Hello,

We sell floor centrifuges to cell-culture and protein labs, and they keep asking for a fixed-angle rotor that takes six 250 mL bottles. Please design one, with its lid. We expect to sell 500 a year. It is a middle-priced product: not the cheapest on the bench, but no showpiece.

The bottles are 62 mm across and 122 mm long (some makes reach 125), with 52 mm caps, and weigh 300 g full. The rotor must be usable at our drive's full 16,000 rpm and give at least 34,000 x g at the outer end of the bottle. Pellets should pack low, so that the liquid pours off cleanly. Our house rule keeps working stress under a third of yield.

The chamber takes 340 mm in diameter and 280 mm in height, with any lock in any position. One person lifts the rotor in and out, so keep it under 11.5 kg empty.

Some samples are infectious. The rotor must come off the machine still sealed and be opened only in a safety cabinet. If a bottle bursts, its 250 mL must stay off the lid seal. Rotors are closed at room temperature and run at 4 °C, and must still open easily. All locking is by hand, without tools, at 5 N m or less.

Our spindle has a 32 mm guide, then a cone of 14 degrees a side up to a 24 mm top face with an M12 hole, 16 mm deep. Two driving teeth on that face need 6 mm of free height. They push on two 4 mm pins on a 19 mm circle, whose ends stop 1 mm above the face. Drive and brake give up to 10 N m.

Labs wash rotors in mild detergent, wipe them with 70% ethanol and autoclave them open at 121 °C.

We turn and mill in house, up to five axes, and do sheet work and assembly. Outside firms cast, forge, mould, spin, heat treat and coat for us, and standard parts come from stock.

Regards

## Design

## What 16,000 rpm does to everything

The speed is 1,676 rad/s. Each bottle pulls 0.3 kg × 0.09 m × 1,676² ≈ 76 kN, taking its mass a little outside mid-length. Metal loads itself too: a free aluminium ring at 145 mm radius carries 2,810 × (0.145 × 1,676)² ≈ 166 MPa before any bottle goes in. A third of 7075-T6's typical 503 MPa yield is 168 MPa, and of its usual minimum only 143 in a thick forging (430) and 153 in thin sheet (460), so the house rule is in trouble from the start.

The other loads are small: 12.1 kg to lift when full (about 120 N), 5 N m at the hand and 10 N m from the drive.

## Packing six bottles

The g-force alone needs only 119 mm of radius. Packing needs more.

| Lean | Share of the field that slides matter down the wall | Result |
|---|---|---|
| 20° | 0.34 | Fits easily and could be narrower, but the pellet sits higher |
| **25°** | 0.42 | Caps clear each other |
| 35° | 0.57 | At the same radius, caps of 125 mm bottles overlap by about 8 mm; moving them out adds an eighth to the rim stress |

At 25° the cavities reach 133.9 mm radius, and the webs between them are about 2 mm thick at the mouths. Set 3 mm further in, neighbouring cavities would break into each other there.

The cavities are 62.4 mm in bore, so the bottle wall is backed closely, with R12 floors. The outer cone runs parallel to them and leaves a 9.4 mm wall. That makes the body 304 mm across. The mouth is 162 mm, just where the cavity's outer line passes the lip, so each bottle lifts out straight.

## Choosing the body metal

| Option | For | Against |
|---|---|---|
| Cast aluminium | Cheap shape | Too little strength at these stresses |
| Titanium | Ring stress 261 MPa, under a third of about 880 | About 15 kg in this shape |
| Wound carbon fibre | Light, strong in hoop | Own tooling, curing and burst qualification, for a middle-priced product |
| **Forged 7075-T6** | Light, machinable, strong | Over the house rule |

Six tapered pockets from below take out dead metal between the cavities, about 0.11 litre each, or 1.8 kg in all. Without them the rotor would weigh about 12.1 kg and miss the limit. They have R6.5 floors and R1 edges. A thin cover closes them against air drag and wash water.

## Unlocking the spindle without opening the lid

| Option | Verdict |
|---|---|
| One screw for lid and spindle | Taking the rotor off the machine breaks the seal |
| Clips round the rim | A 20 g clip at 100 mm radius pulls 0.02 × 0.1 × 1,676² ≈ 5.6 kN |
| **Two coaxial knobs** | All on the axis; the spindle lock undoes with the lid still clamped |

The lower, lobed knob has a hollow stem that screws 20 mm into an M20 x 2.5 thread in the rotor's post. The upper, round knob turns a 12 mm shaft through that stem into the spindle's M12 hole, 13.9 mm deep. A cross pin lets the shaft rise 16 mm, clear of the spindle, and keeps it captive.

Two disc springs in series sit under the shaft's head. Squeezed 0.25 mm each, they give about 1,700 to 1,800 N. The lid is estimated to sink 0.09 mm at speed, which costs 18% of the 0.5 mm squeeze; a rigid stack would lose far more.

## Sealing, spills and a cold lid

Three EPDM O-rings seal the lid: one round the lid's spigot, one under the lobed knob and one on its stem. A 226 mm annulus inside the collar catches a spill. Outboard of the bowl's edge it holds about 457 mm² × 2π × 102 mm ≈ 0.29 litre, at a larger radius than the lid seal.

Air closed in at 22 °C and cooled to 4 °C drops about 6 kPa, which holds a 162 mm lid down with some 125 N. So the knob vents first: a sixth of a turn lifts it off its face O-ring. After half a turn a snap ring and washer on the stem jack the lid up against seal friction and its own small weight.

## Meeting the spindle

The taper is cut in the body itself, in a hub that hangs inside an undercut, clear of the cavity load. The outside is finished about the same axis, and the rotor is balanced on that taper.

The lid thread in the post and the drive pins work on every run, and wear there would scrap the whole body. A 17-4PH adaptor therefore screws into the post (M30 x 1.5, threadlocked) and carries the lid thread and the two drive pins. At 10 N m each pin takes 10 / 0.019 ≈ 530 N, or 42 MPa in shear. With the tooth bearing midway along the 5 mm that stands out, it also bends at about 210 MPa, under a third of hardened 420 steel's roughly 1,300 MPa yield.

## Pieces and how they are made

| Piece | Material | Process at 500 a year | What it asks of the shape |
|---|---|---|---|
| Body | 7075-T6 | Die-forged, crack-tested, turned, five-axis milled, shot-peened, hard anodised | Straight access to cavities; pockets open to a ball cutter |
| Cover | 7075-T6, 0.8 mm | Spun soft, hardened, anodised | Shallow cone with a centre hole |
| Drive adaptor | 17-4PH | Turned, pin holes jig-drilled | Room below the tapped thread |
| Lid | 7075-T6 | Turned in two chuckings, anodised | Open dish, standard grooves |
| Lid knob | 7075-T6 | Turned, lobes milled, hard anodised | Thread relief; hollows wider than the cutter |
| Tie-down knob | 6061-T6 | Turned, knurled, anodised | A neck for the pin |
| Tie-down shaft | 17-4PH | Turned on a centre | Two plain cross holes |
| Thrust washer | PTFE | Turned from tube | Clearance for cold shrinkage |

Bought parts: O-rings, dowels, spring pins, shim rings, the DIN 471 circlip and DIN 2093 disc springs.

## Building it up

1. Bed the cover in silicone and snap its rim behind the skirt's lip.
2. Press the pins into the adaptor, screw it into the post from above and check the balance.
3. Put the rim and face O-rings and the thrust washer on the lid, and pass the lobed knob through.
4. Fit the jack washer, circlip and stem O-ring from below; lay the shims and springs in the knob's recess.
5. Pin the round knob to its shaft, pass the shaft through and drive in the cross pin.
6. Screw the lid on; proof spin and leak test.

## Check against the brief

| Target | Verdict |
|---|---|
| Six bottles, up to 125 mm long | Met for fit; lifting the first from a full rotor, by its cap's inner and outer edges, is to be tested, as 125 mm bottles leave fingers only about 12 mm under the lip |
| 34,000 x g at 16,000 rpm | Met by the radius: about 38,300 at the cavity's outermost point; safe running at that speed to be tested |
| Pellet low in the bottle | To be tested; 25° lean |
| Stress under a third of yield | **Missed**: peak estimated at 234 MPa with six bottles and 252 after a spill, half of typical yield and 0.59 of a thick forging's minimum; the thin cover's rim, at 161 MPa, is over the 153 that its minimum yield allows, with its yield and strain to be measured |
| 340 × 280 mm chamber | Met: 304 × 209, and about 247 high with both knobs fully unscrewed |
| 11.5 kg empty | Met: 10.3 kg |
| Comes off sealed | Separate locks allow it, but undoing the upper knob drags on the lower one, which must be held meanwhile or shown not to turn; leak-tightness to be tested |
| 250 mL spill off the seal | Met: about 0.29 litre |
| Opens after a cold run | To be tested; vents before it lifts |
| 5 N m by hand, no tools | To be tested; tie-down 1,800 N × 2.1 mm ≈ 4 N m, lid estimated at 2.8 N m |
| Spindle, teeth and M12 hole | Met as drawn: 6 mm free above the face, pins end 1 mm above it; with nothing to spare, the 6 mm needs a plus-only tolerance |
| 10 N m drive and brake | Pins met; threadlocked joint to be tested |
| Washing, ethanol, 121 °C | To be tested over repeated cycles; bleach and alkali attack the anodising |
| Middle price | Not costed; forging, milling and the tests on every body must be priced before release |

The stress miss is the main trade-off. Meeting the rule in this body means slowing to 16,000 × √(143/252) ≈ 12,000 rpm, about 21,600 x g, which fails the customer's purpose. Fatigue life is not worked out. Every forging is crack-tested, every body is shot-peened after milling, and every rotor gets a proof spin. Before release the body also needs a stated life in runs. That life must come from cycling bodies with six full bottles to failure at 16,000 rpm, and a weakened body, loaded alike, must be burst at full speed in the customer's centrifuge, to show that the chamber holds the pieces.

The cover is 7075-T6 as well. In 6061-T6 its 143 mm rim would carry 155 MPa, over half of that metal's yield; in 7075-T6 it carries 2,810 × (0.143 × 1,676)² ≈ 161 MPa. That is 4% under the typical 168 but over the minimum's 153, so the rim, and the pockets it spans, must come in unless every batch proves 485 MPa of yield after hardening. Its strain at full speed must still be measured; it is also harder to spin and may warp in hardening.

Question for the customer: may the body run at up to 0.6 of its minimum yield on a proven life, or should a wound carbon-fibre one be priced?

## Too much stress for release at 16,000 rpm

The body in the model that follows is still over the house rule and has no proven life. Release waits for the cover's measurements, both body tests, the pricing and the customer's answer.

design.py (build123d, millimetres) builds the pieces and their assembly, and ends with product, the parts list, where each made piece names the folder of its shop programs. Its other words: bodies: what moves as one, the first standing still; joins: how the copies of a body hold; joints: a tree, each at 0 in the pose drawn; after: joints that move first; holds_by: the pair that keeps a setting, or hand, or load; flexible: thin and springy; stops: copies that meet at the end of a range; followers: pushed along until they touch; order: each copy with the way it comes from, and how far; show: about six seconds of the product at work; stands: false if it is held, hung or bolted down; mounted: what a wall, door or bench holds; comes_out: pulls right out; spins: how it spins; prop: only held or worked on; hosted: borne by the machine named in part_of; part_of: the larger machine; yearly: how many are made in a year; spec: the ratings, loads, sizes and flows of such a product.

FILE: design.py
"""Fixed-angle centrifuge rotor, 6 x 250 mL, with a dual-locking lid."""
from math import asin, cos, radians, sin, sqrt, tan

from build123d import *


# Cavities, for 250 mL centrifuge bottles of 62 x 122; six go in side by side if they are 125 long at most
PLACES, FIRST_CAVITY, LEAN = 6, 30, 25
BOTTLE_D, BOTTLE_L, BOTTLE_CAP_D = 62, 122, 52
CAVITY_D, CAVITY_LEAD_IN = BOTTLE_D + 0.4, 0.5
CAVITY_R, CAVITY_Z = 65, 113.5  # a point on a cavity's axis, just below its mouth
CAVITY_DEPTH, CAVITY_FILLET, CAVITY_RUN_OUT = 105.5, 12, 15  # largest radius 134

# Body, outside
HEIGHT, BASE_D, BASE_Z, SKIRT_Z = 160, 304, 23, 14
CONE_TOP, NECK_ROOT_D, NECK_FILLET = 115, 203, 4.5
COLLAR_D, COLLAR_Z, COLLAR_FILLET = 236, 125.5, 7
# Body, inside
MOUTH_D, MOUTH_LEAD_IN, LIP_T = 162, 3, 7
ANNULUS_D, ANNULUS_Z, ANNULUS_TOP = 226, 133, 155.5  # keeps a burst bottle's liquid off the seal
BOWL_D, BOWL_SLOPE, BOWL_Z, BOWL_WALL_SLOPE, BOWL_FILLET = 172, 30, 97, 45, 3
TROUGH_D, TROUGH_Z, TROUGH_R = 66, 85, 6  # round the post; it eases the webs between the cavities
POST_D, POST_Z = 41, 127
# Body, underside
FOOT_OD, FOOT_ID, FOOT_FILLET, FOOT_SLOPE, UNDERCUT_D, UNDERCUT_Z, SKIRT_W = 186, 146, 8, 27, 92, 52, 3
HUB_D, HUB_Z, GUTTER_R = 46, 19, 8  # it hangs clear of the load, so its taper keeps its size at top speed
# Weight-saving pockets, at the foot and at their floor: height, wall to the cavities, outer radius, nose and corner radii
POCKET_FOOT, POCKET_FLOOR, POCKET_FILLET, POCKET_EDGE = (0, 5, 147, 18, 10), (108, 8, 108, 9, 9), 6.5, 1
# Cover: shuts the pockets off from air and wash water; bedded in silicone, its rim snapped behind the skirt's lip
COVER_D, COVER_HOLE, COVER_T, COVER_CATCH, GROOVE_R = 286, 154, 0.8, 0.5, 1
# Drive hole, for the centrifuge's own spindle: guide 32, taper 14 degrees a side, two teeth on its top
GUIDE_D, GUIDE_PLAY, TAPER, SPINDLE_TOP_D, SPINDLE_TOP_Z = 32, 0.1, 14, 24, 46

# O-rings: the knob's and the stem's are squeezed 20%; the rim's is stretched 2%, and squeezed 23% at rest and 19% at top speed
RIM_SEAL_BORE, RIM_CORD, RIM_GLAND, RIM_GROOVE_W, RIM_SEAL_DROP = 155, 2.5, 1.9, 3.2, 4.8
KNOB_SEAL_BORE, STEM_SEAL_BORE, STEM_CORD, STEM_GLAND, STEM_GROOVE_W = 31, 18.5, 2, 1.6, 2.8
PLAY, CLOSE_PLAY = 0.2, 0.1

# Lid knob
LOBES, LOBE_TIP_D, LOBE_ROOT_D, LOBE_R, KNOB_H, KNOB_EDGE = 6, 83, 65, 8, 18, 1
BOSS_D, BOSS_H, SPRING_SEAT_D, SPRING_SEAT_DEPTH = 48, 1, 26, 9
SEAL_FACE_D, SEAL_FACE_H = KNOB_SEAL_BORE + 2 * STEM_CORD, 2.5  # presses the knob's O-ring, and centres the thrust washer
JOURNAL_D, JOURNAL_L, STEM_D, STEM_L, STEM_BORE, STEM_LEAD_IN = 25, 14, 22, 77, 12.2, 1
LID_THREAD, LID_PITCH, LID_THREAD_L, RELIEF_D, RELIEF_W = 20, 2.5, 20, 16.4, 4  # M20
STEM_HOLE, STEM_SEAL_Z = STEM_D + CLOSE_PLAY, 120.5

# Lid
LID_D, LID_T, LID_EDGE = 174, 8, 1.5
SPIGOT_D, SPIGOT_H, RIM_GROOVE_D = MOUTH_D - PLAY, 9, MOUTH_D - 2 * RIM_GLAND
DISH_D, DISH_Z, DISH_FILLET = 150, 0.5, 4
LID_BORE = JOURNAL_D + PLAY  # the vent: air comes in here once the knob has left its O-ring, after a sixth of a turn
WASHER_D, WASHER_T, WASHER_BORE = 46, 1, SEAL_FACE_D + 0.5  # PTFE shrinks 0.2 when it is cold
LID_GLAND_D, LID_GLAND_Z = SEAL_FACE_D + PLAY, LID_T + WASHER_T - SEAL_FACE_H - STEM_GLAND
JACK_GAP, JACK_WASHER_D = LID_PITCH / 2, 35  # after half a turn the snap ring jacks the lid off, on a DIN 988 ring
RING_T, RING_GROOVE_D, RING_GROOVE_W = 1.2, 23.9, 1.3  # DIN 471 25 x 1.2: stays on to 25000 rpm, comes off with pliers
RING_B, RING_LUG_H, RING_LUG_W, RING_GAP, RING_HOLE = 3, 4.4, 4, 4.2, 2

# Drive adaptor: screwed into the post with threadlocker, which also seals it; the gap round its shank drains downward
ADAPTOR_Z, ADAPTOR_TOP, SHOULDER_Z, SHANK_D, SHANK_HOLE = SPINDLE_TOP_Z + 6, 125, 107, 26, 26.6
POST_THREAD, POST_PITCH, POST_RELIEF_W = 30, 1.5, 3  # M30 x 1.5
ADAPTOR_L, COUNTERBORE, TAP_DEPTH, CHAMBER_DEPTH, SHAFT_HOLE = ADAPTOR_TOP - ADAPTOR_Z, 10, 37, 55, 12.5
DRIVE_PINS, DRIVE_PIN_D, DRIVE_PIN_L, DRIVE_PIN_CIRCLE, DRIVE_PIN_DEPTH, DRIVE_PIN_HOLE = 2, 4, 12, 19, 7, 3.98  # ISO 8734, in blind holes

# Tie-down
CAP_D, CAP_H, CAP_RIM_Z, CAP_FLAT_D, CAP_BEVEL = 57, 22, 9, 39, 3.5  # the rim is knurled
CAP_DISH_D, CAP_DISH_DEPTH, MARK_L, MARK_W = 34, 0.4, 26, 1
CAP_NECK_D, CAP_NECK_FILLET = 24, 3
SHAFT_D, SHAFT_L, HEAD_D, HEAD_H = 12, 151.5, 20, 3
TIE_PITCH, TIE_THREAD_L, TIE_ENGAGED, TIE_LEAD_IN = 1.75, 18, 14, 1.2  # M12, engaged 14 in the spindle
TANG_HOLE, TANG_D, TANG_L, TANG_HOLE_DEPTH = 10, 9.95, 12, 14  # a slip fit, turned until the pin holes line up
PIN_D, KNOB_PIN_L, CROSS_PIN_L, KNOB_PIN_Z, TIE_LIFT = 3, 20, 16, 4.5, 16  # ISO 8752
SPRING_OD, SPRING_ID, SPRING_T, SPRING_FREE_CONE = 25, 12.2, 1.5, 0.55  # DIN 2093 A25, two in series
SPRING_SQUEEZE = 0.25  # each; drawn tied down, at about 1800 N
SHIM_OD, SHIM_T = 18, 1  # DIN 988, a greased hard seat at each end of the springs, guided by the shaft

# Heights in the closed rotor
KNOB_Z = HEIGHT + LID_T + WASHER_T
JACK_WASHER_Z = HEIGHT + DISH_Z - JACK_GAP - SHIM_T
SHIM_Z = KNOB_Z + KNOB_H - SPRING_SEAT_DEPTH
SPRING_H = SPRING_T + SPRING_FREE_CONE - SPRING_SQUEEZE
HEAD_Z = SHIM_Z + 2 * (SHIM_T + SPRING_H)
CAP_Z = HEAD_Z + HEAD_H
CROSS_PIN_Z = KNOB_Z - STEM_L - TIE_LIFT - PIN_D / 2

UP = (Align.CENTER, Align.CENTER, Align.MIN)
DOWN = (Align.CENTER, Align.CENTER, Align.MAX)


def run(rise, angle):
    return rise * tan(radians(angle))


def outline(corners):
    """A face through corners (u, v) or (u, v, fillet radius)."""
    with BuildSketch() as sketch:
        with BuildLine():
            FilletPolyline([c[:2] for c in corners], radius=[c[2] if len(c) > 2 else 0 for c in corners], close=True)
        make_face()
    return sketch.sketch


def cone_r(z):
    return BASE_D / 2 - run(z - BASE_Z, LEAN)


def cavity_floors():
    """The middle of each cavity's floor, z along its axis."""
    return [Rot(0, 0, FIRST_CAVITY + k * 360 / PLACES) * Pos(CAVITY_R, 0, CAVITY_Z) * Rot(0, -LEAN, 0) * Pos(0, 0, -CAVITY_DEPTH) for k in range(PLACES)]


def underside(r, below=0):
    """The point at that radius on the cone under the cavities, or square to it and that far below."""
    return r + below * sin(radians(FOOT_SLOPE)), COVER_T + run(r - FOOT_OD / 2, FOOT_SLOPE) - below * cos(radians(FOOT_SLOPE))


def pocket_corners(wall, outer_r, nose, corner):
    """A section of the weight-saving pocket between two cavities."""
    half = 180 / PLACES
    apex = (CAVITY_D / 2 + wall) / sin(radians(half))
    centre_r = outer_r - corner
    back = centre_r * cos(radians(half) - asin((CAVITY_D / 2 + wall + corner) / centre_r)) + corner
    return [(apex, 0, nose), (back, -run(back - apex, half), corner), (back, run(back - apex, half), corner)]


def pocket_room():
    with BuildPart() as pocket:
        for z, *sizes in (POCKET_FOOT, POCKET_FLOOR):
            with BuildSketch(Plane.XY.offset(z)):
                add(outline(pocket_corners(*sizes)))
        loft(ruled=True)
        fillet(pocket.edges().group_by(Axis.Z)[-1], POCKET_FILLET)
    return pocket.part


def drive_hole():
    """From the hub's end up to the top of the post."""
    guide, thread = (GUIDE_D + GUIDE_PLAY) / 2, POST_THREAD / 2
    return [(guide + run(3, 30), HUB_Z), (guide, HUB_Z + 3), (guide, SPINDLE_TOP_Z - run(guide - SPINDLE_TOP_D / 2, 90 - TAPER)), (SPINDLE_TOP_D / 2, SPINDLE_TOP_Z),
            (SPINDLE_TOP_D / 2, ADAPTOR_Z - 3), (SHANK_HOLE / 2, ADAPTOR_Z - 1, 2), (SHANK_HOLE / 2, SHOULDER_Z),
            (thread + 0.2, SHOULDER_Z, 0.5), (thread + 0.2, SHOULDER_Z + POST_RELIEF_W), (thread, SHOULDER_Z + POST_RELIEF_W + 0.2), (thread, POST_Z)]


def body_section():
    skirt_r, bowl_top = BASE_D / 2 - run(BASE_Z - SKIRT_Z, LEAN), BOWL_Z + run((BOWL_D - TROUGH_D) / 2, BOWL_SLOPE)
    groove_r, groove_w = COVER_D / 2 + GROOVE_R, 2 * GROOVE_R + 0.1
    lip = underside(COVER_D / 2 - COVER_CATCH - (groove_w - COVER_T) * sin(radians(FOOT_SLOPE)), groove_w)
    return outline([
        # foot ring, the cover's groove, skirt, cone, neck and collar
        (FOOT_ID / 2, COVER_T, 3), (FOOT_OD / 2, COVER_T, FOOT_FILLET), (*underside(groove_r), GROOVE_R), (*underside(groove_r, groove_w), GROOVE_R), lip,
        (skirt_r - SKIRT_W, SKIRT_Z, 1), (skirt_r, SKIRT_Z, 1.5), (BASE_D / 2, BASE_Z, 2),
        (cone_r(CONE_TOP), CONE_TOP, 3), (NECK_ROOT_D / 2, COLLAR_Z, NECK_FILLET),
        (COLLAR_D / 2, COLLAR_Z, 1.5), (COLLAR_D / 2, HEIGHT, COLLAR_FILLET),
        # mouth, spill annulus, bowl, trough and post
        (MOUTH_D / 2 + run(MOUTH_LEAD_IN, 35), HEIGHT), (MOUTH_D / 2, HEIGHT - MOUTH_LEAD_IN), (MOUTH_D / 2, HEIGHT - LIP_T, 0.3),
        (ANNULUS_D / 2, ANNULUS_TOP, 5), (ANNULUS_D / 2, ANNULUS_Z, 5), (BOWL_D / 2 + run(ANNULUS_Z - bowl_top, 90 - BOWL_WALL_SLOPE), ANNULUS_Z, 1),
        (BOWL_D / 2, bowl_top, BOWL_FILLET), (TROUGH_D / 2, BOWL_Z, 3), (TROUGH_D / 2, TROUGH_Z, TROUGH_R), (POST_D / 2, TROUGH_Z, TROUGH_R), (POST_D / 2, POST_Z, 1),
        # drive hole, hub and undercut
        *drive_hole()[::-1], (HUB_D / 2, HUB_Z, 1), (HUB_D / 2, UNDERCUT_Z, GUTTER_R), (UNDERCUT_D / 2, UNDERCUT_Z, GUTTER_R)])


def make_body():
    with BuildPart() as cavity:
        Cylinder(CAVITY_D / 2, CAVITY_DEPTH + CAVITY_RUN_OUT, align=UP)
        fillet(cavity.edges().sort_by(Axis.Z)[0], CAVITY_FILLET)
    pocket = pocket_room()
    with BuildPart() as body:
        with BuildSketch(Plane.XZ):
            add(body_section())
        revolve(axis=Axis.Z)
        with Locations(cavity_floors()):
            add(cavity.part, mode=Mode.SUBTRACT)
        chamfer(body.edges(Select.NEW).filter_by_position(Axis.Z, BOWL_Z, HEIGHT), CAVITY_LEAD_IN)
        with PolarLocations(0, PLACES, FIRST_CAVITY - 180 / PLACES):
            add(pocket, mode=Mode.SUBTRACT)
        fillet(body.edges(Select.NEW).filter_by_position(Axis.Z, 0, underside(COVER_D / 2)[1]), POCKET_EDGE)
    return body.part


def cover_inside():
    return [(COVER_HOLE / 2, COVER_T), (FOOT_OD / 2, COVER_T, FOOT_FILLET), underside(COVER_D / 2)]


def make_cover():
    with BuildPart() as cover:
        with BuildSketch(Plane.XZ):
            add(outline([*cover_inside(), underside(COVER_D / 2, COVER_T), (FOOT_OD / 2 + run(COVER_T, FOOT_SLOPE / 2), 0, FOOT_FILLET + COVER_T), (COVER_HOLE / 2, 0)]))
        revolve(axis=Axis.Z)
    return cover.part


def adaptor_outside():
    shank, thread, shoulder = SHANK_D / 2, POST_THREAD / 2, SHOULDER_Z - ADAPTOR_Z
    return [(shank - 0.5, 0), (shank, 0.5), (shank, shoulder), (thread - 0.8, shoulder), (thread, shoulder + 0.8), (thread, ADAPTOR_L - 0.8), (thread - 0.8, ADAPTOR_L)]


def adaptor_mouth():
    land = ADAPTOR_L - COUNTERBORE
    return [(STEM_HOLE / 2 + run(2, 25), ADAPTOR_L), (STEM_HOLE / 2, ADAPTOR_L - 2), (STEM_HOLE / 2, land), (LID_THREAD / 2, land - (STEM_HOLE - LID_THREAD) / 2)]


def make_drive_adaptor():
    core, tapped, floor = (LID_THREAD - LID_PITCH) / 2, ADAPTOR_L - TAP_DEPTH, ADAPTOR_L - CHAMBER_DEPTH
    with BuildPart() as adaptor:
        with BuildSketch(Plane.XZ):
            Polygon(*adaptor_outside(), *adaptor_mouth(), (LID_THREAD / 2, tapped), (core, tapped), (core, floor),
                    (SHAFT_HOLE / 2, floor - run(core - SHAFT_HOLE / 2, 20)), (SHAFT_HOLE / 2, 0), align=None)
        revolve(axis=Axis.Z)
        with PolarLocations(DRIVE_PIN_CIRCLE / 2, DRIVE_PINS):
            Cylinder(DRIVE_PIN_HOLE / 2, DRIVE_PIN_DEPTH, align=UP, mode=Mode.SUBTRACT)
    return adaptor.part


def lid_gland():
    return [(LID_GLAND_D / 2 + 0.3, LID_T), (LID_GLAND_D / 2, LID_T - 0.3), (LID_GLAND_D / 2, LID_GLAND_Z), (LID_BORE / 2, LID_GLAND_Z)]


def make_lid():
    with BuildPart() as lid:
        with BuildSketch(Plane.XZ):
            add(outline([(LID_BORE / 2, DISH_Z, 0.5), (DISH_D / 2, DISH_Z, DISH_FILLET), (DISH_D / 2, -SPIGOT_H, 0.5),
                         (SPIGOT_D / 2, -SPIGOT_H, 1), (SPIGOT_D / 2, 0), (LID_D / 2, 0, 0.5), (LID_D / 2, LID_T, LID_EDGE), *lid_gland()]))
            with Locations((RIM_GROOVE_D / 2, -RIM_SEAL_DROP)):
                Rectangle(RIM_CORD, RIM_GROOVE_W, align=(Align.MIN, Align.CENTER), mode=Mode.SUBTRACT)
        revolve(axis=Axis.Z)
    return lid.part


def lobe_hollow():
    """Distance and radius of the arc that joins two lobes."""
    tip, root, c = LOBE_TIP_D / 2 - LOBE_R, LOBE_ROOT_D / 2, cos(radians(180 / LOBES))
    radius = (root**2 + tip**2 - 2 * root * tip * c - LOBE_R**2) / (2 * (LOBE_R - root + tip * c))
    return root + radius, radius


def stem_outside():
    shoulder, thread_top = -STEM_L + LID_THREAD_L + RELIEF_W, -STEM_L + LID_THREAD_L
    return [(RELIEF_D / 2, -STEM_L), (LID_THREAD / 2, -STEM_L + (LID_THREAD - RELIEF_D) / 2), (LID_THREAD / 2, thread_top), (RELIEF_D / 2, thread_top),
            (RELIEF_D / 2, shoulder), (STEM_D / 2 - STEM_LEAD_IN, shoulder), (STEM_D / 2, shoulder + STEM_LEAD_IN),
            (STEM_D / 2, -JOURNAL_L - run((JOURNAL_D - STEM_D) / 2, 60)), (JOURNAL_D / 2, -JOURNAL_L), (JOURNAL_D / 2, -SEAL_FACE_H),
            (SEAL_FACE_D / 2, -SEAL_FACE_H), (SEAL_FACE_D / 2, 0), (BOSS_D / 2, 0), (BOSS_D / 2, BOSS_H)]


def stem_grooves():
    """Root diameter, lower side and width of the O-ring's groove and of the snap ring's."""
    return [(STEM_HOLE - 2 * STEM_GLAND, STEM_SEAL_Z - STEM_GROOVE_W / 2 - KNOB_Z, STEM_GROOVE_W), (RING_GROOVE_D, JACK_WASHER_Z - RING_T - KNOB_Z, RING_GROOVE_W)]


def make_lid_knob():
    distance, radius = lobe_hollow()
    tip = Vector(LOBE_TIP_D / 2 - LOBE_R, 0)
    touch = tip + (Vector(distance, 0).rotate(Axis.Z, 180 / LOBES) - tip).normalized() * LOBE_R
    with BuildPart() as knob:
        with BuildSketch(Plane.XY.offset(BOSS_H)):
            Circle(touch.length)
            with PolarLocations(distance, LOBES, 180 / LOBES):
                Circle(radius, mode=Mode.SUBTRACT)
            with PolarLocations(tip.X, LOBES):
                Circle(LOBE_R)
        extrude(amount=KNOB_H - BOSS_H)
        fillet(knob.edges().group_by(Axis.Z)[-1], KNOB_EDGE)
        with BuildSketch(Plane.XZ):
            Polygon((0, -STEM_L), *stem_outside(), (0, BOSS_H), align=None)
            for root, z, width in stem_grooves():
                with Locations((root / 2, z)):
                    Rectangle(STEM_CORD, width, align=Align.MIN, mode=Mode.SUBTRACT)
        revolve(axis=Axis.Z)
        with Locations((0, 0, KNOB_H)):
            CounterBoreHole(STEM_BORE / 2, SPRING_SEAT_D / 2, SPRING_SEAT_DEPTH)
    return knob.part


def make_tie_down_knob():
    with BuildPart() as knob:
        with BuildSketch(Plane.XZ):
            add(outline([(0, 0), (CAP_NECK_D / 2, 0, 0.5), (CAP_NECK_D / 2, CAP_RIM_Z, CAP_NECK_FILLET), (CAP_D / 2, CAP_RIM_Z, 1),
                         (CAP_D / 2, CAP_H - CAP_BEVEL, 0.5), (CAP_FLAT_D / 2, CAP_H), (0, CAP_H)]))
        revolve(axis=Axis.Z)
        with BuildSketch(Plane.XY.offset(CAP_H)):
            Circle(CAP_DISH_D / 2)
        extrude(amount=-CAP_DISH_DEPTH, mode=Mode.SUBTRACT)
        with BuildSketch(Plane.XY.offset(CAP_H)):
            SlotOverall(MARK_L, MARK_W)
        extrude(amount=-2 * CAP_DISH_DEPTH, mode=Mode.SUBTRACT)
        with BuildSketch(Plane.XZ):
            Polygon((0, 0), (TANG_HOLE / 2 + 0.5, 0), (TANG_HOLE / 2, 0.5), (TANG_HOLE / 2, TANG_HOLE_DEPTH), (0, TANG_HOLE_DEPTH + run(TANG_HOLE / 2, 31)), align=None)
        revolve(axis=Axis.Z, mode=Mode.SUBTRACT)
        with Locations(Pos(0, 0, KNOB_PIN_Z) * Rot(0, 90, 0)):
            Cylinder(PIN_D / 2, CAP_D, mode=Mode.SUBTRACT)
    return knob.part


def make_tie_down_shaft():
    with BuildPart() as shaft:
        Cylinder(SHAFT_D / 2, SHAFT_L, align=DOWN)
        chamfer(shaft.edges().sort_by(Axis.Z)[0], TIE_LEAD_IN)
        Cylinder(HEAD_D / 2, HEAD_H, align=UP)
        Cylinder(TANG_D / 2, HEAD_H + TANG_L, align=UP)
        chamfer(shaft.edges().sort_by(Axis.Z)[-1], 0.5)
        with Locations([Pos(0, 0, z) * Rot(0, 90, 0) for z in (HEAD_H + KNOB_PIN_Z, CROSS_PIN_Z - HEAD_Z)]):
            Cylinder(PIN_D / 2, 2 * SHAFT_D, mode=Mode.SUBTRACT)
    return shaft.part


def make_washer(bore, d, thickness):
    with BuildPart() as washer:
        Cylinder(d / 2, thickness, align=UP)
        Hole(bore / 2)
    return washer.part


def make_thrust_washer():
    return make_washer(WASHER_BORE, WASHER_D, WASHER_T)


def make_o_ring(bore, cord):
    with BuildPart() as ring:
        Torus((bore + cord) / 2, cord / 2)
    return ring.part


def make_snap_ring():
    inner, across = RING_GROOVE_D / 2, (RING_GAP + RING_LUG_W) / 2
    with BuildPart() as ring:
        with BuildSketch():
            with Locations((0, 0.2 * RING_B)):
                Circle(inner + 0.8 * RING_B)
            Rectangle(RING_GAP + 2 * RING_LUG_W, RING_GROOVE_D, align=(Align.CENTER, Align.MAX))
            Circle(inner + RING_LUG_H, mode=Mode.INTERSECT)
            Circle(inner, mode=Mode.SUBTRACT)
            Rectangle(RING_GAP, RING_GROOVE_D, align=(Align.CENTER, Align.MAX), mode=Mode.SUBTRACT)
            with Locations([(x, -sqrt((inner + RING_LUG_H - RING_HOLE) ** 2 - across**2)) for x in (-across, across)]):
                Circle(RING_HOLE / 2, mode=Mode.SUBTRACT)
        extrude(amount=RING_T)
    return ring.part


def make_disc_spring():
    cone = SPRING_FREE_CONE - SPRING_SQUEEZE
    with BuildPart() as disc:
        with BuildSketch(Plane.XZ):
            Polygon((SPRING_OD / 2, 0), (SPRING_OD / 2, SPRING_T), (SPRING_ID / 2, SPRING_T + cone), (SPRING_ID / 2, cone), align=None)
        revolve(axis=Axis.Z)
    return disc.part


def make_spring_pin(length):
    with BuildPart() as pin:
        Cylinder(PIN_D / 2, length)
        chamfer(pin.edges().filter_by(GeomType.CIRCLE), 0.6, 0.3)
        Hole(PIN_D / 2 - 0.6)
        with Locations((0, -PIN_D / 2)):
            Box(0.36, PIN_D, length, mode=Mode.SUBTRACT)
    return pin.part


def make_drive_pin():
    with BuildPart() as pin:
        Cylinder(DRIVE_PIN_D / 2, DRIVE_PIN_L, align=UP)
        chamfer(pin.edges().filter_by(GeomType.CIRCLE), 0.4)
    return pin.part


def make_bottle():
    cap_h, shoulder, wall = 14, 101, 1.5
    r, cap_r = BOTTLE_D / 2, BOTTLE_CAP_D / 2
    with BuildPart() as bottle:
        with BuildSketch(Plane.XZ):
            add(outline([(0, 0), (r, 0, CAVITY_FILLET), (r, shoulder, 4), (cap_r - 3, BOTTLE_L - cap_h - 1), (cap_r - 3, BOTTLE_L - cap_h),
                         (cap_r, BOTTLE_L - cap_h), (cap_r, BOTTLE_L, 2), (0, BOTTLE_L)]))
            add(outline([(0, wall), (r - wall, wall, CAVITY_FILLET), (r - wall, shoulder - 1), (cap_r - 5, BOTTLE_L - cap_h - 2),
                         (cap_r - 5, BOTTLE_L - 3), (0, BOTTLE_L - 3)]), mode=Mode.SUBTRACT)
        revolve(axis=Axis.Z)
    return bottle.part


LOADED = cavity_floors()[::PLACES // 2]

if __name__ == "__main__":
    drive_pin, shim, disc, bottle = make_drive_pin(), make_washer(SHAFT_D + CLOSE_PLAY, SHIM_OD, SHIM_T), make_disc_spring(), make_bottle()
    assembly = Compound(children=[
        Location() * make_body(),  # Body-1
        Location() * make_cover(),  # Cover-1
        Pos(0, 0, ADAPTOR_Z) * make_drive_adaptor(),  # Drive adaptor-1
        *[Pos(0, 0, ADAPTOR_Z + DRIVE_PIN_DEPTH - DRIVE_PIN_L) * place * drive_pin for place in PolarLocations(DRIVE_PIN_CIRCLE / 2, DRIVE_PINS)],  # Drive pin
        Pos(0, 0, HEIGHT) * make_lid(),  # Lid-1
        Pos(0, 0, HEIGHT - RIM_SEAL_DROP) * make_o_ring(MOUTH_D - RIM_GLAND - RIM_CORD, RIM_CORD),  # Rim O-ring-1
        Pos(0, 0, HEIGHT + LID_GLAND_Z + STEM_GLAND / 2) * make_o_ring(KNOB_SEAL_BORE, STEM_CORD),  # Knob O-ring-1
        Pos(0, 0, HEIGHT + LID_T) * make_thrust_washer(),  # Thrust washer-1
        Pos(0, 0, KNOB_Z) * make_lid_knob(),  # Lid knob-1
        Pos(0, 0, STEM_SEAL_Z) * make_o_ring(STEM_SEAL_BORE, STEM_CORD),  # Stem O-ring-1
        Pos(0, 0, JACK_WASHER_Z) * make_washer(JOURNAL_D + CLOSE_PLAY, JACK_WASHER_D, SHIM_T),  # Jack washer-1
        Pos(0, 0, JACK_WASHER_Z - RING_T) * make_snap_ring(),  # Snap ring-1
        *[Pos(0, 0, z) * shim for z in (SHIM_Z, HEAD_Z - SHIM_T)],  # Shim ring
        *[Pos(0, 0, SHIM_Z + SHIM_T + SPRING_H) * Rot(turn, 0, 0) * disc for turn in (180, 0)],  # Disc spring
        Pos(0, 0, CAP_Z) * make_tie_down_knob(),  # Tie-down knob-1
        Pos(0, 0, HEAD_Z) * make_tie_down_shaft(),  # Tie-down shaft-1
        Pos(0, 0, CAP_Z + KNOB_PIN_Z) * Rot(0, 90, 0) * make_spring_pin(KNOB_PIN_L),  # Knob pin-1
        Pos(0, 0, CROSS_PIN_Z) * Rot(0, 90, 0) * make_spring_pin(CROSS_PIN_L),  # Cross pin-1
        *[floor * bottle for floor in LOADED],  # Bottle
    ])

Z, DOWNWARD = [0, 0, 1], [0, 0, -1]
LID_FREE, TIE_FREE, TIE_UP = 360 * (adaptor_mouth()[-1][1] + ADAPTOR_Z - KNOB_Z + STEM_L) // LID_PITCH, 360 * TIE_ENGAGED / TIE_PITCH, 360 * TIE_LIFT / TIE_PITCH
LID_LIFT, TIE_SPRUNG = LID_FREE / 360 * LID_PITCH - JACK_GAP, 360 * 2 * SPRING_SQUEEZE / TIE_PITCH
BOTTLE_OUT, BOTTLE_WAYS = 120, [list(floor.z_axis.direction) for floor in LOADED]
STAINLESS, SPRING_STEEL, PIN_STEEL = ({"material": grade, "finish": "stainless steel"} for grade in ("stainless steel 17-4PH", "stainless spring steel 301", "stainless steel 420"))

ON_BOTTLE = {"joint": "bottle 1", "grip": "Bottle-1", "at": list((LOADED[0] * Pos(0, BOTTLE_CAP_D / 2, BOTTLE_L - 4)).position), "hold": "Body-1", "source": "worked",
             "by": [["Bottle-1", "Body-1"], "suction"]}
ON_LID_KNOB = {"joint": "lid lock", "grip": "Lid knob-1", "at": [LOBE_TIP_D / 2, 0, KNOB_Z + KNOB_H / 2], "hold": "Body-1", "source": "worked",
               "by": [["Stem O-ring-1", "Drive adaptor-1"], ["Knob O-ring-1", "Lid knob-1"], ["Lid knob-1", "Thrust washer-1"], ["Rim O-ring-1", "Body-1"]]}
ON_TIE_DOWN = {"joint": "tie down", "grip": "Tie-down knob-1", "at": [CAP_D / 2, 0, CAP_Z + CAP_RIM_Z + 5], "hold": "Body-1", "source": "worked",
               "by": ["Disc spring-1", "Disc spring-2", ["Tie-down shaft-1", "Shim ring-2"]]}

product = {
    "name": "Fixed-angle centrifuge rotor, 6 x 250 mL",
    "yearly": 500,
    "part_of": "floor centrifuge",
    "stands": False,  # it runs on the spindle, but is loaded standing on its foot ring
    "mounted": ["Body-1"],
    "pieces": {
        "Body": {"folder": "body", "material": "aluminium 7075-T6", "finish": "#1d1d1c anodised",
                 "threads": [{"male": False, "d": POST_THREAD, "pitch": POST_PITCH, "from": [0, 0, SHOULDER_Z + POST_RELIEF_W], "to": [0, 0, POST_Z]}]},
        "Cover": {"folder": "cover", "material": "aluminium 7075-T6", "finish": "#1d1d1c anodised", "flexible": True},
        "Drive adaptor": {"folder": "drive_adaptor", **STAINLESS,
                          "threads": [{"male": True, "d": POST_THREAD, "pitch": POST_PITCH, "from": [0, 0, SHOULDER_Z - ADAPTOR_Z], "to": [0, 0, ADAPTOR_L]},
                                      {"male": False, "d": LID_THREAD, "pitch": LID_PITCH, "from": [0, 0, ADAPTOR_L - TAP_DEPTH], "to": [0, 0, adaptor_mouth()[-1][1]]}]},
        "Lid": {"folder": "lid", "material": "aluminium 7075-T6", "finish": "#0a68a0 anodised"},
        "Lid knob": {"folder": "lid_knob", "material": "aluminium 7075-T6", "finish": "#141414 anodised",
                     "threads": [{"male": True, "d": LID_THREAD, "pitch": LID_PITCH, "from": [0, 0, -STEM_L], "to": [0, 0, LID_THREAD_L - STEM_L]}]},
        "Tie-down knob": {"folder": "tie_down_knob", "material": "aluminium 6061-T6", "finish": "#2b2b2b anodised"},
        "Tie-down shaft": {"folder": "tie_down_shaft", **STAINLESS,
                           "threads": [{"male": True, "d": SHAFT_D, "pitch": TIE_PITCH, "from": [0, 0, -SHAFT_L], "to": [0, 0, TIE_THREAD_L - SHAFT_L]}]},
        "Thrust washer": {"folder": "thrust_washer", "material": "PTFE", "finish": "white plastic"},
        "Rim O-ring": {"bought": f"ORING {RIM_SEAL_BORE}x{RIM_CORD}", "material": "rubber EPDM"},  # drawn stretched into its groove
        "Knob O-ring": {"bought": f"ORING {KNOB_SEAL_BORE}x{STEM_CORD}", "material": "rubber EPDM"},
        "Stem O-ring": {"bought": f"ORING {STEM_SEAL_BORE}x{STEM_CORD}", "material": "rubber EPDM"},
        "Drive pin": {"bought": "hardened dowel pin 4 m6 x 12, stainless, ISO 8734", **PIN_STEEL, "grams": 1.2},
        "Shim ring": {"bought": "shim ring 12 x 18 x 1, stainless, DIN 988", **SPRING_STEEL, "grams": 1.1},
        "Jack washer": {"bought": "shim ring 25 x 35 x 1, stainless, DIN 988", **SPRING_STEEL, "grams": 3.7},
        "Snap ring": {"bought": "shaft circlip DIN 471 25 x 1.2, groove 23.9 x 1.3", **SPRING_STEEL, "grams": 1.8},
        "Disc spring": {"bought": "disc spring DIN 2093 A, 25 x 12.2 x 1.5, 2930 N", **SPRING_STEEL, "grams": 4.4},  # in stainless it gives 8% less
        "Knob pin": {"bought": "slotted spring pin ISO 8752 3 x 20, heavy duty, 6.32 kN", **PIN_STEEL, "grams": 0.7, "flexible": True},
        "Cross pin": {"bought": "slotted spring pin ISO 8752 3 x 16, heavy duty, 6.32 kN", **PIN_STEEL, "grams": 0.5, "flexible": True},
        "Bottle": {"bought": "centrifuge bottle 250 mL, 62 x 122, capped and filled", "material": "PP", "finish": "white plastic", "grams": 300, "prop": True},
    },
    "bodies": {
        "rotor": ["Body-1", "Cover-1", "Drive adaptor-1", "Drive pin-1", "Drive pin-2"],
        "lid knob": ["Lid knob-1", "Stem O-ring-1", "Snap ring-1", "Jack washer-1", "Shim ring-1", "Shim ring-2", "Disc spring-1", "Disc spring-2"],
        "lid": ["Lid-1", "Rim O-ring-1", "Knob O-ring-1", "Thrust washer-1"],
        "tie-down": ["Tie-down knob-1", "Tie-down shaft-1", "Knob pin-1", "Cross pin-1"],
        "bottle 1": ["Bottle-1"],
        "bottle 2": ["Bottle-2"],
    },
    "joins": [["Cover-1", "Body-1", "snap"], ["Cover-1", "Body-1", "glue"], ["Drive adaptor-1", "Body-1", "glue"],
              ["Drive pin-1", "Drive adaptor-1", "press"], ["Drive pin-2", "Drive adaptor-1", "press"], ["Snap ring-1", "Lid knob-1", "snap"],
              ["Knob pin-1", "Tie-down knob-1", "press"], ["Knob pin-1", "Tie-down shaft-1", "press"], ["Cross pin-1", "Tie-down shaft-1", "press"]],
    "joints": [
        {"name": "lid lock", "type": "screw", "on": "rotor", "moves": "lid knob", "at": [0, 0, KNOB_Z - STEM_L], "axis": Z, "pitch": LID_PITCH, "range": [0, LID_FREE], "comes_out": True},
        # The rim seal keeps the lid from turning; the jack washer picks it up, and off the thread a hand lifts it away
        {"name": "lid lift", "type": "slide", "on": "rotor", "moves": "lid", "at": [0, 0, HEIGHT], "axis": Z, "range": [0, LID_LIFT], "comes_out": True},
        # The thread is the spindle's, and ends at TIE_FREE; clear of it the shaft slides and turns freely
        {"name": "tie down", "type": "screw", "on": "lid knob", "moves": "tie-down", "at": [0, 0, KNOB_Z], "axis": Z, "pitch": TIE_PITCH, "range": [0, TIE_UP],
         "hosted": True, "holds_by": ["Shim ring-2", "Tie-down shaft-1"]},
        # Nothing holds a bottle: its weight seats it, and a hand lifts it on out of the mouth
        *[{"name": f"bottle {k + 1}", "type": "slide", "on": "rotor", "moves": f"bottle {k + 1}", "at": list(floor.position), "axis": BOTTLE_WAYS[k],
           "range": [0, BOTTLE_OUT], "comes_out": True, "holds_by": "hand", "after": {"lid lock": LID_FREE, "lid lift": LID_LIFT}} for k, floor in enumerate(LOADED)],
    ],
    "followers": [{"joint": "lid lift", "between": ["Lid-1", "Jack washer-1"], "toward": -1}],
    "stops": [{"joint": "lid lock", "at": 0, "between": ["Lid knob-1", "Thrust washer-1"]}, {"joint": "lid lift", "at": 0, "between": ["Lid-1", "Body-1"]},
              {"joint": "tie down", "at": TIE_UP, "between": ["Cross pin-1", "Lid knob-1"]},
              *[{"joint": f"bottle {k + 1}", "at": 0, "between": [f"Bottle-{k + 1}", "Body-1"]} for k in range(len(LOADED))]],
    "order": [
        {"put": ["Body-1"]},
        {"put": ["Cover-1"], "from": DOWNWARD, "travel": 40},
        {"group": "adaptor", "steps": [
            {"put": ["Drive adaptor-1"]},
            {"put": ["Drive pin-1", "Drive pin-2"], "from": DOWNWARD, "travel": 15}]},
        {"put": ["@adaptor"], "from": Z, "travel": 120},  # screwed home by a key on its pins; then the rotor's balance is checked on its taper
        *[{"put": [f"Bottle-{k + 1}"], "from": way, "travel": 190} for k, way in enumerate(BOTTLE_WAYS)],  # the user loads these
        {"group": "lid", "steps": [
            {"put": ["Lid-1"]},
            {"put": ["Rim O-ring-1"], "from": DOWNWARD, "travel": 15},
            {"put": ["Knob O-ring-1"], "from": Z, "travel": 15},
            {"put": ["Thrust washer-1"], "from": Z, "travel": 15},
            {"put": ["Lid knob-1"], "from": Z, "travel": 85},
            {"put": ["Jack washer-1"], "from": DOWNWARD, "travel": 75},
            {"put": ["Snap ring-1"], "from": DOWNWARD, "travel": 75},
            {"put": ["Stem O-ring-1"], "from": DOWNWARD, "travel": 35},
            *[{"put": [copy], "from": Z, "travel": 15} for copy in ("Shim ring-1", "Disc spring-1", "Disc spring-2", "Shim ring-2")],
            {"group": "tie-down", "steps": [
                {"put": ["Tie-down shaft-1"]},
                {"put": ["Tie-down knob-1"], "from": Z, "travel": 20},
                {"put": ["Knob pin-1"], "from": [1, 0, 0], "travel": 45}]},
            {"put": ["@tie-down"], "from": Z, "travel": 160},
            {"put": ["Cross pin-1"], "from": [1, 0, 0], "travel": 25}]},
        {"put": ["@lid"], "from": Z, "travel": 320},  # lowered, then screwed home by its knob
    ],
    "spins": {"axis": Z, "at": [0, 0, 0]},  # not freely: the spindle drives it through the two pins
    "show": [
        {"move": {"spin": 1440}, "seconds": 2.5},
        {"move": {"tie down": TIE_FREE}, "seconds": 1.5},
        {"move": {"lid lock": LID_FREE}, "seconds": 2},
    ],
    "spec": {
        "rpm": 16000, "rcf": 38400, "grams": 10300, "size": [BASE_D, BASE_D, CAP_Z + CAP_H], "mates": [["Tie-down shaft-1", "M12"]],
        # These are wetted only by washing or a leaking bottle; it runs at 2 to 40 C and bears 121 C at rest
        "wetted": ["Body-1", "Lid-1", "Lid knob-1", "Drive adaptor-1", "Jack washer-1", "Snap ring-1", "Rim O-ring-1", "Knob O-ring-1", "Stem O-ring-1"],
        "meets": ["water", "ethanol", "autoclave"], "range_c": [2, 121],
        "loads": [{"joint": "lid lock", "newton_metres": 5}, {"joint": "tie down", "newton_metres": 5}, {"on": "Tie-down knob-1", "newtons": 120, "way": Z}],
        "acts": [
            {"act": "load a bottle", **ON_BOTTLE, "from": BOTTLE_OUT, "to": 0, "curve": [[BOTTLE_OUT, -2.7], [CAVITY_DEPTH, -2.7], [90, -2], [0, -2]]},
            {"act": "rotor lid", **ON_LID_KNOB, "from": LID_FREE, "to": 0, "curve": [[LID_FREE, 30], [720, 30], [460, 300], [330, 1800], [260, 1400], [30, 1400], [0, 2800]]},
            {"act": "lift", "mate": "centrifuge spindle", "grip": "Body-1", "at": [COLLAR_D / 2, 0, COLLAR_Z], "curve": [[0, 0], [2, 107], [250, 107]], "source": "worked"},
            {"act": "rotor fix", **ON_TIE_DOWN, "from": TIE_FREE, "to": 0, "curve": [[TIE_FREE, 20], [TIE_SPRUNG, 20], [0, 4000]]},
            {"act": "undo the tie-down", **ON_TIE_DOWN, "from": 0, "to": TIE_FREE, "curve": [[0, 3000], [TIE_SPRUNG, 20], [TIE_FREE, 20]]},
            {"act": "open the lid", **ON_LID_KNOB, "from": 0, "to": LID_FREE, "curve": [[0, 2000], [20, 800], [60, 250], [180, 250], [200, 1000], [440, 1000], [720, 30], [LID_FREE, 30]]},
            {"act": "tube from hole", **ON_BOTTLE, "from": 0, "to": BOTTLE_OUT, "curve": [[0, 0], [2, 4], [90, 3.3], [CAVITY_DEPTH, 2.7], [BOTTLE_OUT, 2.7]]},
        ],
    },
}
